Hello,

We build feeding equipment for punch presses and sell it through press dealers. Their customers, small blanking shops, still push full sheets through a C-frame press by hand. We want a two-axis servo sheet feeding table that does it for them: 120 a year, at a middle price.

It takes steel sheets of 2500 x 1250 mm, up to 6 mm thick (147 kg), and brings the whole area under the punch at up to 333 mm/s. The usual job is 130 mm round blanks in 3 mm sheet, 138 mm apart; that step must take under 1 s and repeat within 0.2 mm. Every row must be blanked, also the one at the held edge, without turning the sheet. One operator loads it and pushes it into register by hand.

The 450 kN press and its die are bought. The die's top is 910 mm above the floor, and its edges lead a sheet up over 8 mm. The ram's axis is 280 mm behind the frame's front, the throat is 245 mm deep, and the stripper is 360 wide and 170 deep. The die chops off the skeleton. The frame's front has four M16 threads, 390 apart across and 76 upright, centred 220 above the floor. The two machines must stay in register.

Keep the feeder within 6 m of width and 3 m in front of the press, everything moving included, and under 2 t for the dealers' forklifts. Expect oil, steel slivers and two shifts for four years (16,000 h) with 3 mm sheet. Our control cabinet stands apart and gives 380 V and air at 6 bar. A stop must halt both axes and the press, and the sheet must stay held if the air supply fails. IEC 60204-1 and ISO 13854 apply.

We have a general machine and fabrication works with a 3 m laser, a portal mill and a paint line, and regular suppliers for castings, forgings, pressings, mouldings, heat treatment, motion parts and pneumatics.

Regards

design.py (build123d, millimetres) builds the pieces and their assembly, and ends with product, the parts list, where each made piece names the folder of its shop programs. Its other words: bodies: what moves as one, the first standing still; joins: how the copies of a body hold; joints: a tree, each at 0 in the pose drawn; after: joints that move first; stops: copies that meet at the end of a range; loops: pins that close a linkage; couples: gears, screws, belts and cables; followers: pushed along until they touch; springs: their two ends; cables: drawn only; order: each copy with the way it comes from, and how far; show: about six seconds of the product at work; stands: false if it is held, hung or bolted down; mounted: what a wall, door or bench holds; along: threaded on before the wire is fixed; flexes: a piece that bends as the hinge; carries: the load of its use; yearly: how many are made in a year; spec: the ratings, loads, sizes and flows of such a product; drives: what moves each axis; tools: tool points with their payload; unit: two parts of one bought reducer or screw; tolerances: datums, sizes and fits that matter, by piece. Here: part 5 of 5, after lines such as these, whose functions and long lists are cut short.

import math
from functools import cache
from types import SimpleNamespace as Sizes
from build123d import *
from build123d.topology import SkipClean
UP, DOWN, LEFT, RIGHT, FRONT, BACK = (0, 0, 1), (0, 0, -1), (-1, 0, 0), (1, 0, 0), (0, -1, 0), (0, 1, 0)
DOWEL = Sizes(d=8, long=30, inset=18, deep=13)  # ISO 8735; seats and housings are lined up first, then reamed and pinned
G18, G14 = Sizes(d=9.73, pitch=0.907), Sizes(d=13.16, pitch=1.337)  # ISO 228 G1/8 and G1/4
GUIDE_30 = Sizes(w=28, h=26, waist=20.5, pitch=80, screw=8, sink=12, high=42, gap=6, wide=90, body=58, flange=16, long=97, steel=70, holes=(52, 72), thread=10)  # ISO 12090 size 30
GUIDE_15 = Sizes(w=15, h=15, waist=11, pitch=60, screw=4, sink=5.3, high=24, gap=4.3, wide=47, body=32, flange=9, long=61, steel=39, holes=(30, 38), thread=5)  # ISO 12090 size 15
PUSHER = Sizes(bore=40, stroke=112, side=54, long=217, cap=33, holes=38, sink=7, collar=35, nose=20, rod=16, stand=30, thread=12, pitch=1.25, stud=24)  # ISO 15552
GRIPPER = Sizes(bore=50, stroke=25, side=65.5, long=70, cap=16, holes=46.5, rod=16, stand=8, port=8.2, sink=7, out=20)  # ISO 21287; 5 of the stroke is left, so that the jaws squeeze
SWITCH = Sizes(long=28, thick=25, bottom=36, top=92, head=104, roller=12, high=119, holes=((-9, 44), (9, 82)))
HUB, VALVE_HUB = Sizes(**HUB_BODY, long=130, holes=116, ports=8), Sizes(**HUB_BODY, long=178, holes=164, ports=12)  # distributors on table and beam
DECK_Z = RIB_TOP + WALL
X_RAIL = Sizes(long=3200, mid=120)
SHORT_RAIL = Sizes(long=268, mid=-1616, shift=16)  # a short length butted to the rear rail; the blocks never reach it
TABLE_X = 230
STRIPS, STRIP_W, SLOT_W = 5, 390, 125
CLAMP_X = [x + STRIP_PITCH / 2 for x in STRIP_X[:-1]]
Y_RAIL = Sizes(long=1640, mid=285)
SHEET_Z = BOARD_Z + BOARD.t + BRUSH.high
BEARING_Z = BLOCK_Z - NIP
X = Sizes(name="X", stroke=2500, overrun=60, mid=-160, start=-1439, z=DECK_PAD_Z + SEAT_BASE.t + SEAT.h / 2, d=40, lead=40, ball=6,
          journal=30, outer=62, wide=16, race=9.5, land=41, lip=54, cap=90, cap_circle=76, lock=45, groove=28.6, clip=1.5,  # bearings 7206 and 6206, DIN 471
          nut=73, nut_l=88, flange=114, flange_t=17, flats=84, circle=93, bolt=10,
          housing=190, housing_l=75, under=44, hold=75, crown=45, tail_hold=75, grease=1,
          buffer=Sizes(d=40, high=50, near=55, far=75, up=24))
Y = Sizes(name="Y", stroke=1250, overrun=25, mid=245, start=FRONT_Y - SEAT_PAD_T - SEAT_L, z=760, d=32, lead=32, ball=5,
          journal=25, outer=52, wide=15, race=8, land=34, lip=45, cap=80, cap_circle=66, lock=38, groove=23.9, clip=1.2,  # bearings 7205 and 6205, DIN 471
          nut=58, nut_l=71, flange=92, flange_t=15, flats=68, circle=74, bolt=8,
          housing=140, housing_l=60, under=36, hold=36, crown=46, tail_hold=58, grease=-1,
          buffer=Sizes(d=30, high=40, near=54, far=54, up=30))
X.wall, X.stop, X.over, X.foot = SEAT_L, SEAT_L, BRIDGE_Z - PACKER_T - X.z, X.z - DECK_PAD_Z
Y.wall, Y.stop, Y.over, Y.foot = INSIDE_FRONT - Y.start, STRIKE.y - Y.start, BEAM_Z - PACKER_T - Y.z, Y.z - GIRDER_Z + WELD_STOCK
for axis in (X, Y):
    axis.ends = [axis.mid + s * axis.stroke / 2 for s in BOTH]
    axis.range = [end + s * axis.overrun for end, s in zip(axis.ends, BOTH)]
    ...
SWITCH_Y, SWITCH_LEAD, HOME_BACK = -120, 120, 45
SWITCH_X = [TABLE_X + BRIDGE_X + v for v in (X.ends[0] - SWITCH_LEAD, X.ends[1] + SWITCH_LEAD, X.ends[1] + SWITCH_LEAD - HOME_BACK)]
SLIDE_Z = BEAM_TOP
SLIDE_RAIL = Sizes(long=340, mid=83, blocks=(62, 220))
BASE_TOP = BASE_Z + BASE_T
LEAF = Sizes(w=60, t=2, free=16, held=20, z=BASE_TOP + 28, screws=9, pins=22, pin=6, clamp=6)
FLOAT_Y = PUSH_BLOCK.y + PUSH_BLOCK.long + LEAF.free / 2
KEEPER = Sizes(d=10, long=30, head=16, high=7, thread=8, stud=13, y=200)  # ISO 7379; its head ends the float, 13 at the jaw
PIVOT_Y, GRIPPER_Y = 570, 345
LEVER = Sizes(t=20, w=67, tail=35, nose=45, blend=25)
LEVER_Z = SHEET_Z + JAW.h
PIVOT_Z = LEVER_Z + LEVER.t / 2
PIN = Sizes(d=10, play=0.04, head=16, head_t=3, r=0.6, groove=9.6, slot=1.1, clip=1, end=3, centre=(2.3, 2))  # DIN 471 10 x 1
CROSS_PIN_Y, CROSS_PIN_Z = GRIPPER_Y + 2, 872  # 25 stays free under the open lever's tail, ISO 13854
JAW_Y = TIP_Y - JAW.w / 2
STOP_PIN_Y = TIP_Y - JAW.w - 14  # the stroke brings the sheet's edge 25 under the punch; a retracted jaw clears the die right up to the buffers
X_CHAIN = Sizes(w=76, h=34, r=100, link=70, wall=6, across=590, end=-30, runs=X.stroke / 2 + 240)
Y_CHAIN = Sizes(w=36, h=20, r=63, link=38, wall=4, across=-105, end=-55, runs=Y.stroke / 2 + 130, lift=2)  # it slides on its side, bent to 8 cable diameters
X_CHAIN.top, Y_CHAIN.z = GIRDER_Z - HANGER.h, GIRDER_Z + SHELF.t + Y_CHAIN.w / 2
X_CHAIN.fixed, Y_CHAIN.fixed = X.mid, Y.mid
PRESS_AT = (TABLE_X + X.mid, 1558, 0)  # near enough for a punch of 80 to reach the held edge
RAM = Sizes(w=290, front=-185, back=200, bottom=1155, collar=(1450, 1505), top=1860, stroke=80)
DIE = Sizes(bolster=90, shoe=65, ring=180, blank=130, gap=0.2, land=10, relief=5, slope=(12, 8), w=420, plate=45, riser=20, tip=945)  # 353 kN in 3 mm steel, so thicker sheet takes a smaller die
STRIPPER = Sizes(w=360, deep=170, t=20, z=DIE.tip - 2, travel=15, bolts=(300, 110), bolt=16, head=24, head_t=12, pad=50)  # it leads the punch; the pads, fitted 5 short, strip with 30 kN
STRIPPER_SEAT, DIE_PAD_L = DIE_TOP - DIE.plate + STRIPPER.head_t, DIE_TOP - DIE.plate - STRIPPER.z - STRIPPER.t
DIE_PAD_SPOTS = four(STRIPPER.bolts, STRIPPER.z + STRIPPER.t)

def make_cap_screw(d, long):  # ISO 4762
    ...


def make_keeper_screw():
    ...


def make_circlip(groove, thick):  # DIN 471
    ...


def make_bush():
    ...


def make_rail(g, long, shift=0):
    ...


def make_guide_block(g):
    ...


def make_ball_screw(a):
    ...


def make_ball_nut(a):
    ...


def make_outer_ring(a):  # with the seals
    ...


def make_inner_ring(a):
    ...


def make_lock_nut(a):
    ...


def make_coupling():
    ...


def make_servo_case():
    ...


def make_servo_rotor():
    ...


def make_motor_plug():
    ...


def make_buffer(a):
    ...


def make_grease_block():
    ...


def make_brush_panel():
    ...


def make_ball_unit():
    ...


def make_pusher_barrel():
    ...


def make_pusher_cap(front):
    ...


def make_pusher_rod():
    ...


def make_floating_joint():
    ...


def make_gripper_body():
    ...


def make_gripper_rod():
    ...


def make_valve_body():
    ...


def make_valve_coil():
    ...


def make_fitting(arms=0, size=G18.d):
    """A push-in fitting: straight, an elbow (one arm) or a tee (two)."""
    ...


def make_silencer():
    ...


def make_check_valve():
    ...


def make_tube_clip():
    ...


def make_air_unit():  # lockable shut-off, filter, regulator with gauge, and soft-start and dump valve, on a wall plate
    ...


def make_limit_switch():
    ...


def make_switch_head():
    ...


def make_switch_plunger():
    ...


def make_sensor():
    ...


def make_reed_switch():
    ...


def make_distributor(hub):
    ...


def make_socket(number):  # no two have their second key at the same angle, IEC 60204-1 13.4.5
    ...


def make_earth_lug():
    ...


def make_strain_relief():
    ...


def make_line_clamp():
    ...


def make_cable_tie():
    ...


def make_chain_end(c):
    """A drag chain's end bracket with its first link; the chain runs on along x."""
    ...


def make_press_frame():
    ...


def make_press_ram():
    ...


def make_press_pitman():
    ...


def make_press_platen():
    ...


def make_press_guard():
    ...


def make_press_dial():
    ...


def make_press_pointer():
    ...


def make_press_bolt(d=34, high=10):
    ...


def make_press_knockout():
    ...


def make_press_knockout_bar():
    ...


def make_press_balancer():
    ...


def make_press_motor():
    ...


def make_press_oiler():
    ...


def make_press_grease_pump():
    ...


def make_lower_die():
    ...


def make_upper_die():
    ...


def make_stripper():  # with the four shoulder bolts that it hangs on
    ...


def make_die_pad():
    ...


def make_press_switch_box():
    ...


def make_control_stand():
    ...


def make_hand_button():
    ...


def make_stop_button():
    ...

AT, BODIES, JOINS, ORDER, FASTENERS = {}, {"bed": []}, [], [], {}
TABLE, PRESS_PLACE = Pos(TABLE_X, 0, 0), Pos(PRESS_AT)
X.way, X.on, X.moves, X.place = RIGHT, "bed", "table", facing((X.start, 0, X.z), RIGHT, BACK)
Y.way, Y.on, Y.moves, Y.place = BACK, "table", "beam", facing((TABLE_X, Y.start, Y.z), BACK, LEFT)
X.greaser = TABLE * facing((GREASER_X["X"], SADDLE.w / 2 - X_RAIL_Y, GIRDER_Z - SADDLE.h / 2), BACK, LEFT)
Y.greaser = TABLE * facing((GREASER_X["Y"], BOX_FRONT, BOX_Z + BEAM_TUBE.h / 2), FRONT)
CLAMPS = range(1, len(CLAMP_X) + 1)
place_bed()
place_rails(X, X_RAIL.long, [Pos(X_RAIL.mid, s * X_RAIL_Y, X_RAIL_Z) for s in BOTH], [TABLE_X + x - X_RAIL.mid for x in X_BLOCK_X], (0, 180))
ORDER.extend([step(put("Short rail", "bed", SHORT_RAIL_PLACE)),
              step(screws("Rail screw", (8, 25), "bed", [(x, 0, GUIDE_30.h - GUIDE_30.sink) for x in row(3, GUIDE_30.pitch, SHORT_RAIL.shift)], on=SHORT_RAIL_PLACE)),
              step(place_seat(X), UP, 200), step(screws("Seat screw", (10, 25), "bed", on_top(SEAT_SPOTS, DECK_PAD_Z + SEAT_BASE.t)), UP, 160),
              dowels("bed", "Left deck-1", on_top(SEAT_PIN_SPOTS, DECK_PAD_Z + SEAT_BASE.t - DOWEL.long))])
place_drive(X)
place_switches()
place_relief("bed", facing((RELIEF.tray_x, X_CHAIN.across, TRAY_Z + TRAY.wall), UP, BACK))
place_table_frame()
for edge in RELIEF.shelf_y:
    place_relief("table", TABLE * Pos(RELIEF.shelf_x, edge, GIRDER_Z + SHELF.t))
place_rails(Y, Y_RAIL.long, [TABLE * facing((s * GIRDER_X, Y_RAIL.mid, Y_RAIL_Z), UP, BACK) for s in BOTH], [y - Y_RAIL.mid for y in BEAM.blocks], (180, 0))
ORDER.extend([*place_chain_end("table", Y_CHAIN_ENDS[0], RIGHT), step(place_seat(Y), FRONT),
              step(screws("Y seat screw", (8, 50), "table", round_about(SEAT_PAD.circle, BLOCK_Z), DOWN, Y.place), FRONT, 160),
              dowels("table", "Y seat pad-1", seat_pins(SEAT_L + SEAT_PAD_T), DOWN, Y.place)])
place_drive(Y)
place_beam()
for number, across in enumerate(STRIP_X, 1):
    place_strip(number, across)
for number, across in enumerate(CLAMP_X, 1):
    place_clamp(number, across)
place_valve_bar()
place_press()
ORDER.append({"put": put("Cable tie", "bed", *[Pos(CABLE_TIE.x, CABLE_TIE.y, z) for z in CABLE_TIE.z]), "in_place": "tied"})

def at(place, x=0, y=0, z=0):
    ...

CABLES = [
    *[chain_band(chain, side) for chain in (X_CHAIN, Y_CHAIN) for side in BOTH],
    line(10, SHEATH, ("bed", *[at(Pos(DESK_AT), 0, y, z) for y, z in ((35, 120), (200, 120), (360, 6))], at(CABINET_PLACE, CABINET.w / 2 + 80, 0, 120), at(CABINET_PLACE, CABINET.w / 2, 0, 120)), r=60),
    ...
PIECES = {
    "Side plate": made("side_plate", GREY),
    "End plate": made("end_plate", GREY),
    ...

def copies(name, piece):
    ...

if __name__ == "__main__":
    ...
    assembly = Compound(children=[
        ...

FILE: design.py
        *copies("Keeper screw", make_keeper_screw()),  # Keeper screw
        *copies("Pin circlip", make_circlip(PIN.groove, PIN.clip)),  # Pin circlip
        *copies("Pivot bush", make_bush()),  # Pivot bush
        *copies("X rail", make_rail(GUIDE_30, X_RAIL.long)),  # X rail
        *copies("Short rail", make_rail(GUIDE_30, SHORT_RAIL.long, SHORT_RAIL.shift)),  # Short rail
        *copies("X block", make_guide_block(GUIDE_30)),  # X block
        *copies("Y rail", make_rail(GUIDE_30, Y_RAIL.long)),  # Y rail
        *copies("Y block", make_guide_block(GUIDE_30)),  # Y block
        *copies("Slide rail", make_rail(GUIDE_15, SLIDE_RAIL.long)),  # Slide rail
        *copies("Slide block", make_guide_block(GUIDE_15)),  # Slide block
        *copies("X ball screw", make_ball_screw(X)),  # X ball screw
        *copies("X ball nut", make_ball_nut(X)),  # X ball nut
        *copies("X thrust bearing outer", make_outer_ring(X)),  # X thrust bearing outer
        *copies("X thrust bearing inner", make_inner_ring(X)),  # X thrust bearing inner
        *copies("X tail bearing outer", make_outer_ring(X)),  # X tail bearing outer
        *copies("X tail bearing inner", make_inner_ring(X)),  # X tail bearing inner
        *copies("X lock nut", make_lock_nut(X)),  # X lock nut
        *copies("X circlip", make_circlip(X.groove, X.clip)),  # X circlip
        *copies("Y ball screw", make_ball_screw(Y)),  # Y ball screw
        *copies("Y ball nut", make_ball_nut(Y)),  # Y ball nut
        *copies("Y thrust bearing outer", make_outer_ring(Y)),  # Y thrust bearing outer
        *copies("Y thrust bearing inner", make_inner_ring(Y)),  # Y thrust bearing inner
        *copies("Y tail bearing outer", make_outer_ring(Y)),  # Y tail bearing outer
        *copies("Y tail bearing inner", make_inner_ring(Y)),  # Y tail bearing inner
        *copies("Y lock nut", make_lock_nut(Y)),  # Y lock nut
        *copies("Y circlip", make_circlip(Y.groove, Y.clip)),  # Y circlip
        *copies("Coupling", make_coupling()),  # Coupling
        *copies("Servo case", make_servo_case()),  # Servo case
        *copies("Servo rotor", make_servo_rotor()),  # Servo rotor
        *copies("Motor plug", make_motor_plug()),  # Motor plug
        *copies("Encoder plug", make_motor_plug()),  # Encoder plug
        *copies("X buffer", make_buffer(X)),  # X buffer
        *copies("Y buffer", make_buffer(Y)),  # Y buffer
        *copies("Grease block", make_grease_block()),  # Grease block
        *copies("Brush panel", make_brush_panel()),  # Brush panel
        *copies("Ball unit", make_ball_unit()),  # Ball unit
        *copies("Retract front cap", make_pusher_cap(True)),  # Retract front cap
        *copies("Retract rear cap", make_pusher_cap(False)),  # Retract rear cap
        *copies("Retract barrel", make_pusher_barrel()),  # Retract barrel
        *copies("Retract switch", make_reed_switch()),  # Retract switch
        *copies("Retract rod", make_pusher_rod()),  # Retract rod
        *copies("Floating joint", make_floating_joint()),  # Floating joint
        *copies("Grip cylinder", make_gripper_body()),  # Grip cylinder
        *copies("Grip rod", make_gripper_rod()),  # Grip rod
        *copies("Valve body", make_valve_body()),  # Valve body
        *copies("Valve coil", make_valve_coil()),  # Valve coil
        *copies("Straight fitting", make_fitting()),  # Straight fitting
        *copies("Elbow fitting", make_fitting(1)),  # Elbow fitting
        *copies("Tee fitting", make_fitting(2)),  # Tee fitting
        *copies("Flow control", make_fitting(1, G14.d)),  # Flow control
        *copies("Silencer", make_silencer()),  # Silencer
        *copies("Check valve", make_check_valve()),  # Check valve
        *copies("Tube clip", make_tube_clip()),  # Tube clip
        *copies("Air unit", make_air_unit()),  # Air unit
        *copies("Limit switch", make_limit_switch()),  # Limit switch
        *copies("Switch head", make_switch_head()),  # Switch head
        *copies("Switch plunger", make_switch_plunger()),  # Switch plunger
        *copies("Proximity switch", make_sensor()),  # Proximity switch
        *copies("Distributor", make_distributor(HUB)),  # Distributor
        *copies("Valve distributor", make_distributor(VALVE_HUB)),  # Valve distributor
        *copies("Earth lug", make_earth_lug()),  # Earth lug
        *copies("X motor socket", make_socket(1)),  # X motor socket
        *copies("X encoder socket", make_socket(2)),  # X encoder socket
        *copies("Left limit socket", make_socket(3)),  # Left limit socket
        *copies("Right limit socket", make_socket(4)),  # Right limit socket
        *copies("Home socket", make_socket(5)),  # Home socket
        *copies("Y sensor socket", make_socket(6)),  # Y sensor socket
        *copies("Y encoder socket", make_socket(7)),  # Y encoder socket
        *copies("Y motor socket", make_socket(8)),  # Y motor socket
        *copies("Valve socket", make_socket(9)),  # Valve socket
        *copies("Press socket", make_socket(10)),  # Press socket
        *copies("Air socket", make_socket(11)),  # Air socket
        *copies("Line clamp", make_line_clamp()),  # Line clamp
        *copies("Cable tie", make_cable_tie()),  # Cable tie
        *copies("Strain relief", make_strain_relief()),  # Strain relief
        *copies("X chain end", make_chain_end(X_CHAIN)),  # X chain end
        *copies("Y chain end", make_chain_end(Y_CHAIN)),  # Y chain end
        *copies("Press frame", make_press_frame()),  # Press frame
        *copies("Press ram", make_press_ram()),  # Press ram
        *copies("Press pitman", make_press_pitman()),  # Press pitman
        *copies("Press platen", make_press_platen()),  # Press platen
        *copies("Press guard", make_press_guard()),  # Press guard
        *copies("Press dial", make_press_dial()),  # Press dial
        *copies("Press pointer", make_press_pointer()),  # Press pointer
        *copies("Press bolt", make_press_bolt()),  # Press bolt
        *copies("Press screw", make_press_bolt(12, 5)),  # Press screw
        *copies("Press knockout", make_press_knockout()),  # Press knockout
        *copies("Press knockout bar", make_press_knockout_bar()),  # Press knockout bar
        *copies("Press balancer", make_press_balancer()),  # Press balancer
        *copies("Press motor", make_press_motor()),  # Press motor
        *copies("Press oiler", make_press_oiler()),  # Press oiler
        *copies("Press grease pump", make_press_grease_pump()),  # Press grease pump
        *copies("Lower die", make_lower_die()),  # Lower die
        *copies("Upper die", make_upper_die()),  # Upper die
        *copies("Stripper", make_stripper()),  # Stripper
        *copies("Die pad", make_die_pad()),  # Die pad
        *copies("Press switch box", make_press_switch_box()),  # Press switch box
        *copies("Control stand", make_control_stand()),  # Control stand
        *copies("Stop button", make_stop_button()),  # Stop button
        *copies("Hand button", make_hand_button()),  # Hand button
        *copies("Rail screw", make_cap_screw(*FASTENERS["Rail screw"])),  # Rail screw
        *copies("Cap screw", make_cap_screw(*FASTENERS["Cap screw"])),  # Cap screw
        *copies("X nut screw", make_cap_screw(*FASTENERS["X nut screw"])),  # X nut screw
        *copies("Y nut screw", make_cap_screw(*FASTENERS["Y nut screw"])),  # Y nut screw
        *copies("X tail screw", make_cap_screw(*FASTENERS["X tail screw"])),  # X tail screw
        *copies("Y tail screw", make_cap_screw(*FASTENERS["Y tail screw"])),  # Y tail screw
        *copies("Motor screw", make_cap_screw(*FASTENERS["Motor screw"])),  # Motor screw
        *copies("Coupling screw", make_cap_screw(*FASTENERS["Coupling screw"])),  # Coupling screw
        *copies("Relief screw", make_cap_screw(*FASTENERS["Relief screw"])),  # Relief screw
        *copies("Bracket screw", make_cap_screw(*FASTENERS["Bracket screw"])),  # Bracket screw
        *copies("Switch screw", make_cap_screw(*FASTENERS["Switch screw"])),  # Switch screw
        *copies("Earth screw", make_cap_screw(*FASTENERS["Earth screw"])),  # Earth screw
        *copies("Air unit screw", make_cap_screw(*FASTENERS["Air unit screw"])),  # Air unit screw
        *copies("Chain screw", make_cap_screw(*FASTENERS["Chain screw"])),  # Chain screw
        *copies("Saddle screw", make_cap_screw(*FASTENERS["Saddle screw"])),  # Saddle screw
        *copies("Block screw", make_cap_screw(*FASTENERS["Block screw"])),  # Block screw
        *copies("Distributor screw", make_cap_screw(*FASTENERS["Distributor screw"])),  # Distributor screw
        *copies("Strip screw", make_cap_screw(*FASTENERS["Strip screw"])),  # Strip screw
        *copies("Jaw screw", make_cap_screw(*FASTENERS["Jaw screw"])),  # Jaw screw
        *copies("Grip cylinder screw", make_cap_screw(*FASTENERS["Grip cylinder screw"])),  # Grip cylinder screw
        *copies("Slide rail screw", make_cap_screw(*FASTENERS["Slide rail screw"])),  # Slide rail screw
        *copies("Post screw", make_cap_screw(*FASTENERS["Post screw"])),  # Post screw
        *copies("Retract cylinder screw", make_cap_screw(*FASTENERS["Retract cylinder screw"])),  # Retract cylinder screw
        *copies("Leaf screw", make_cap_screw(*FASTENERS["Leaf screw"])),  # Leaf screw
        *copies("Slide block screw", make_cap_screw(*FASTENERS["Slide block screw"])),  # Slide block screw
        *copies("Push block screw", make_cap_screw(*FASTENERS["Push block screw"])),  # Push block screw
        *copies("Tube screw", make_cap_screw(*FASTENERS["Tube screw"])),  # Tube screw
        *copies("Valve screw", make_cap_screw(*FASTENERS["Valve screw"])),  # Valve screw
        *copies("Seat screw", make_cap_screw(*FASTENERS["Seat screw"])),  # Seat screw
        *copies("Y seat screw", make_cap_screw(*FASTENERS["Y seat screw"])),  # Y seat screw
        *copies("Grease block screw", make_cap_screw(*FASTENERS["Grease block screw"])),  # Grease block screw
        *copies("Line clamp screw", make_cap_screw(*FASTENERS["Line clamp screw"])),  # Line clamp screw
        *copies("Clip screw", make_cap_screw(*FASTENERS["Clip screw"])),  # Clip screw
    ])

TORQUE, PEAK_TORQUE, SCREW_EFFICIENCY, FEED = 7.7, 22, 0.9, 333  # N m, N m, -, mm/s
JAW_OPEN = round(math.degrees(math.atan(GRIPPER.out / (PIVOT_Y - GRIPPER_Y))), 2)  # 8 to 10 between the jaws
FLOAT = round(math.degrees((BASE_TOP + KEEPER.long - LEAF.z) / (KEEPER.y + KEEPER.head / 2 - FLOAT_Y)), 2)
WEB, INDEX = 3, 138  # at the sheet's edge; from blank to blank
LAST_ROW = PRESS_AT[1] - DIE.blank / 2 - WEB - STOP_PIN_Y - DOWEL.d / 2
FIRST_BLANK = X.ends[0] + INDEX / 2
SHEET_KG = 147  # 2500 x 1250 x 6 steel


def thrust(a, torque):
    return round(2 * math.pi * torque * SCREW_EFFICIENCY / a.lead * 1000, -1)


def all_clamps(joint, value):
    return {f"{joint} {k}": value for k in CLAMPS}


PUNCH = [{"move": {"ram": -RAM.stroke / 2}, "seconds": 0.25}, {"move": {"ram": RAM.stroke / 2}, "seconds": 0.25}]

product = {
    "name": "Two-axis sheet feeding table for a punch press",
    "yearly": 120,
    "pieces": PIECES,
    "bodies": BODIES,
    "joins": JOINS,
    "joints": [
        *[{"name": a.name, "type": "slide", "on": a.on, "moves": a.moves, "at": (a.place * Pos(0, 0, a.nut_z)).position, "axis": a.way, "range": a.range, **first}
          for a, first in ((X, {}), (Y, {"after": {"retract 2": -PUSHER.stroke}}))],  # for the last row, the controller draws back the clamp that stands before the die
        *[{"name": f"{a.name} screw", "type": "hinge", "on": a.on, "moves": f"{a.name} screw", "at": (a.place * Pos(0, 0, BEARING_Z + a.wide)).position, "axis": a.way} for a in (X, Y)],
        *[joint for k, x in zip(CLAMPS, CLAMP_X) for joint in (
            {"name": f"retract {k}", "type": "slide", "on": "beam", "moves": f"clamp {k}", "at": (TABLE_X + x, SLIDE_RAIL.mid, SLIDE_Z + GUIDE_15.h), "axis": BACK, "range": [-PUSHER.stroke, 0]},
            {"name": f"float {k}", "type": "hinge", "on": f"clamp {k}", "moves": f"arm {k}", "at": (TABLE_X + x, FLOAT_Y, LEAF.z + LEAF.t / 2), "axis": RIGHT, "range": [0, FLOAT], "flexes": f"Float leaf-{k}"},
            {"name": f"jaw {k}", "type": "hinge", "on": f"arm {k}", "moves": f"lever {k}", "at": (TABLE_X + x, PIVOT_Y, PIVOT_Z), "axis": RIGHT, "range": [0, JAW_OPEN]},
            {"name": f"grip {k}", "type": "slide", "on": f"lever {k}", "moves": f"grip rod {k}", "at": (TABLE_X + x, GRIPPER_Y, LEVER_Z + LEVER.t), "axis": UP, "range": [0, GRIPPER.out]})],
        *[{"name": f"switch {k}", "type": "slide", "on": "bed", "moves": f"plunger {k}", "at": (x, SWITCH_Y, DECK_Z + SWITCH.head), "axis": UP, "range": [-5, 0]} for k, x in enumerate(SWITCH_X, 1)],
        {"name": "ram", "type": "slide", "on": "bed", "moves": "ram", "at": (*PRESS_AT[:2], RAM.collar[1]), "axis": UP, "range": [-RAM.stroke / 2, RAM.stroke / 2]},
        {"name": "stripper", "type": "slide", "on": "ram", "moves": "stripper", "at": (*PRESS_AT[:2], STRIPPER.z), "axis": UP, "range": [0, STRIPPER.travel]},
    ],
    "stops": [
        {"joint": "X", "at": X.range[0], "between": ["X buffer-1", "X bearing block-1"]},
        {"joint": "X", "at": X.range[1], "between": ["X buffer-3", "X tail support-1"]},
        {"joint": "Y", "at": Y.range[0], "between": ["Y buffer-1", "Strike plate-1"]},
        {"joint": "Y", "at": Y.range[1], "between": ["Y buffer-3", "Y tail support-1"]},
        *[{"joint": "stripper", "at": end, "between": ["Stripper-1", "Upper die-1"]} for end in (0, STRIPPER.travel)],
        *[stop for k in CLAMPS for stop in (
            {"joint": f"retract {k}", "at": 0, "between": [f"Retract rod-{k}", f"Retract front cap-{k}"]},
            {"joint": f"retract {k}", "at": -PUSHER.stroke, "between": [f"Retract rod-{k}", f"Retract rear cap-{k}"]},
            {"joint": f"float {k}", "at": 0, "between": [f"Rest screw-{k}", f"Clamp base-{k}"]},
            {"joint": f"float {k}", "at": FLOAT, "between": [f"Arm heel-{k}", f"Keeper screw-{k}"]},
            {"joint": f"grip {k}", "at": 0, "between": [f"Upper jaw-{k}", f"Jaw-{k}"]},
            {"joint": f"grip {k}", "at": GRIPPER.out, "between": [f"Grip rod-{k}", f"Grip cylinder-{k}"]})],
    ],
    "loops": [{"between": [f"grip rod {k}", f"arm {k}"], "type": "slot", "at": (TABLE_X + x, CROSS_PIN_Y, CROSS_PIN_Z), "axis": RIGHT, "along": BACK} for k, x in zip(CLAMPS, CLAMP_X)],
    "couples": [{"follows": f"{a.name} screw", "drive": a.name, "ratio": -360 / a.lead, "between": [f"{a.name} ball screw-1", f"{a.name} ball nut-1"], "unit": True} for a in (X, Y)],
    "followers": [*[{"joint": f"switch {k}", "between": [f"Switch plunger-{k}", "Switch dog-1"], "toward": 1} for k in (1, 2, 3)],
                  *[{"joint": f"float {k}", "between": [f"Rest screw-{k}", f"Clamp base-{k}"], "toward": -1} for k in CLAMPS],
                  {"joint": "stripper", "between": ["Stripper-1", "Lower die-1"], "toward": -1}],
    "springs": [{"copy": f"Die pad-{k}", "from": ["stripper", at(PRESS_PLACE, x, y, z)], "to": ["ram", at(PRESS_PLACE, x, y, z + DIE_PAD_L)]} for k, (x, y, z) in enumerate(DIE_PAD_SPOTS, 1)],
    "drives": [  # with a 147 kg sheet, X speeds up at 1.1 m/s2 rated and 3.2 peak, Y at 3.4 and 10
        *[{"joint": a.name, "by": [f"Servo case-{k}", f"Servo rotor-{k}"], "rated": thrust(a, TORQUE), "peak": thrust(a, PEAK_TORQUE), "speed": FEED, "brake": False} for k, a in enumerate((X, Y), 1)],
        *[{"joint": f"retract {k}", "by": [f"Retract barrel-{k}", f"Retract rod-{k}"], "rated": 633, "peak": 754, "speed": 300} for k in CLAMPS],
        *[{"joint": f"grip {k}", "by": [f"Grip cylinder-{k}", f"Grip rod-{k}"], "rated": 1057, "peak": 1178, "speed": 100} for k in CLAMPS],  # 2.6 kN at the jaw
        {"joint": "ram", "by": ["Press frame-1", "Press ram-1"], "rated": 450000, "peak": 450000, "speed": 500, "brake": True},  # a crank, clutched by the feeder, with this force only near the bottom
    ],
    "tools": [{"on": f"Jaw-{k}", "at": (TABLE_X + x, JAW_Y, SHEET_Z), "payload_kg": SHEET_KG / len(CLAMPS)} for k, x in zip(CLAMPS, CLAMP_X)],
    # Supplies, all from the cabinet, which stands apart; the cables end at the connector panel behind the bed.
    #   380 V, 3 phases: two servo drives behind a 16 A breaker, 6 A rated and 18 A peak each, with overload trips; 4 x 2.5 mm2 to sockets 1 (X motor) and 8 (Y motor, through the X chain).
    #   5 V, 0.3 A from each drive: encoders, on sockets 2 (X) and 7 (Y, through the X chain). The level axes have no brakes.
    #   24 V, 4 A: X limit and home switches on sockets 3 to 5, to PLC inputs; Y proximity switches by the table's distributor and socket 6, to PLC inputs;
    #     sixteen valve coils of 0.13 A by the valve distributor, both chains and socket 9, from PLC outputs;
    #     four retract switches the same way, to PLC inputs: until its switch has closed, no clamp may enter the die's zone, and one that is in it blocks the stroke;
    #     the press's clutch valve (PLC output, through the safety relay), its crank switch (PLC input) and both channels of the stop loop on socket 10, along the tie;
    #     the dump valve (safety relay output, 0.13 A) and the low-pressure contact, which halts both axes and the stroke, on socket 11.
    #   Earth: a core in each motor cable; the cabinet's earth lead lands on the panel's earth screw, on bare metal, with a 6 mm2 bond to the press.
    #   Air, 6 bar: air unit, both chains, the tees along the valve bar; two tubes from each valve to its cylinder, throttled at the exhausts.
    #   Stop: the press has its own mains and switch box. The button on its stand lies in series with those on the cabinet and on its handset at the loading side.
    #     Their safety relay drops the clutch, brakes the servos, then opens their contactor and dumps the air. Unpowered valves stay as they are, so nothing strokes;
    #     their check valves keep the cylinders' air in, until the manual overrides let it out before service.
    "cables": CABLES,
    "order": ORDER,
    "show": [
        {"move": {"X": -300, "Y": 200, "ram": RAM.stroke / 2, **all_clamps("grip", GRIPPER.out)}, "seconds": 1.4},
        {"move": all_clamps("grip", 0), "seconds": 0.3},
        {"move": {"X": FIRST_BLANK, "Y": LAST_ROW}, "seconds": 3.6},
        *PUNCH,
        {"move": {"X": FIRST_BLANK + INDEX}, "seconds": 0.8},
        *PUNCH,
        {"move": {"grip 4": GRIPPER.out}, "seconds": 0.3},  # the clamp that would come under the stripper lets go, then draws back
        {"move": {"retract 4": -PUSHER.stroke}, "seconds": 0.5},
        {"move": {"X": FIRST_BLANK + 2 * INDEX}, "seconds": 0.8},
        *PUNCH,
    ],
    "stands": False,
    "mounted": [*[f"Floor plate-{k}" for k in range(1, 7)], "Press frame-1", "Press switch box-1", "Control stand-1"],  # anchors are set on site, and the stand only rests on the floor
    "carries": [{"on": [f"Brush panel-{k + 1}" for k in range(STRIPS)], "newtons": round(SHEET_KG * 9.81)}],
    "tolerances": {"together": [["Float leaf", "Arm heel"], ["Float leaf", "Push block"]]},  # the leaf's dowel holes are reamed through both pieces
    "spec": {
        "grams": 4700000,  # an estimate: feeder 1400 kg, and 3300 kg for the press with die and stand
        "volts": 380,
        "work": [{"drive": "grip 1", "by": "fluid", "out": "jaw 1", "travel": 5, "newtons": 2000 * (JAW_Y - PIVOT_Y), "rated": 1178}],  # 2 kN at the jaw
    },
}
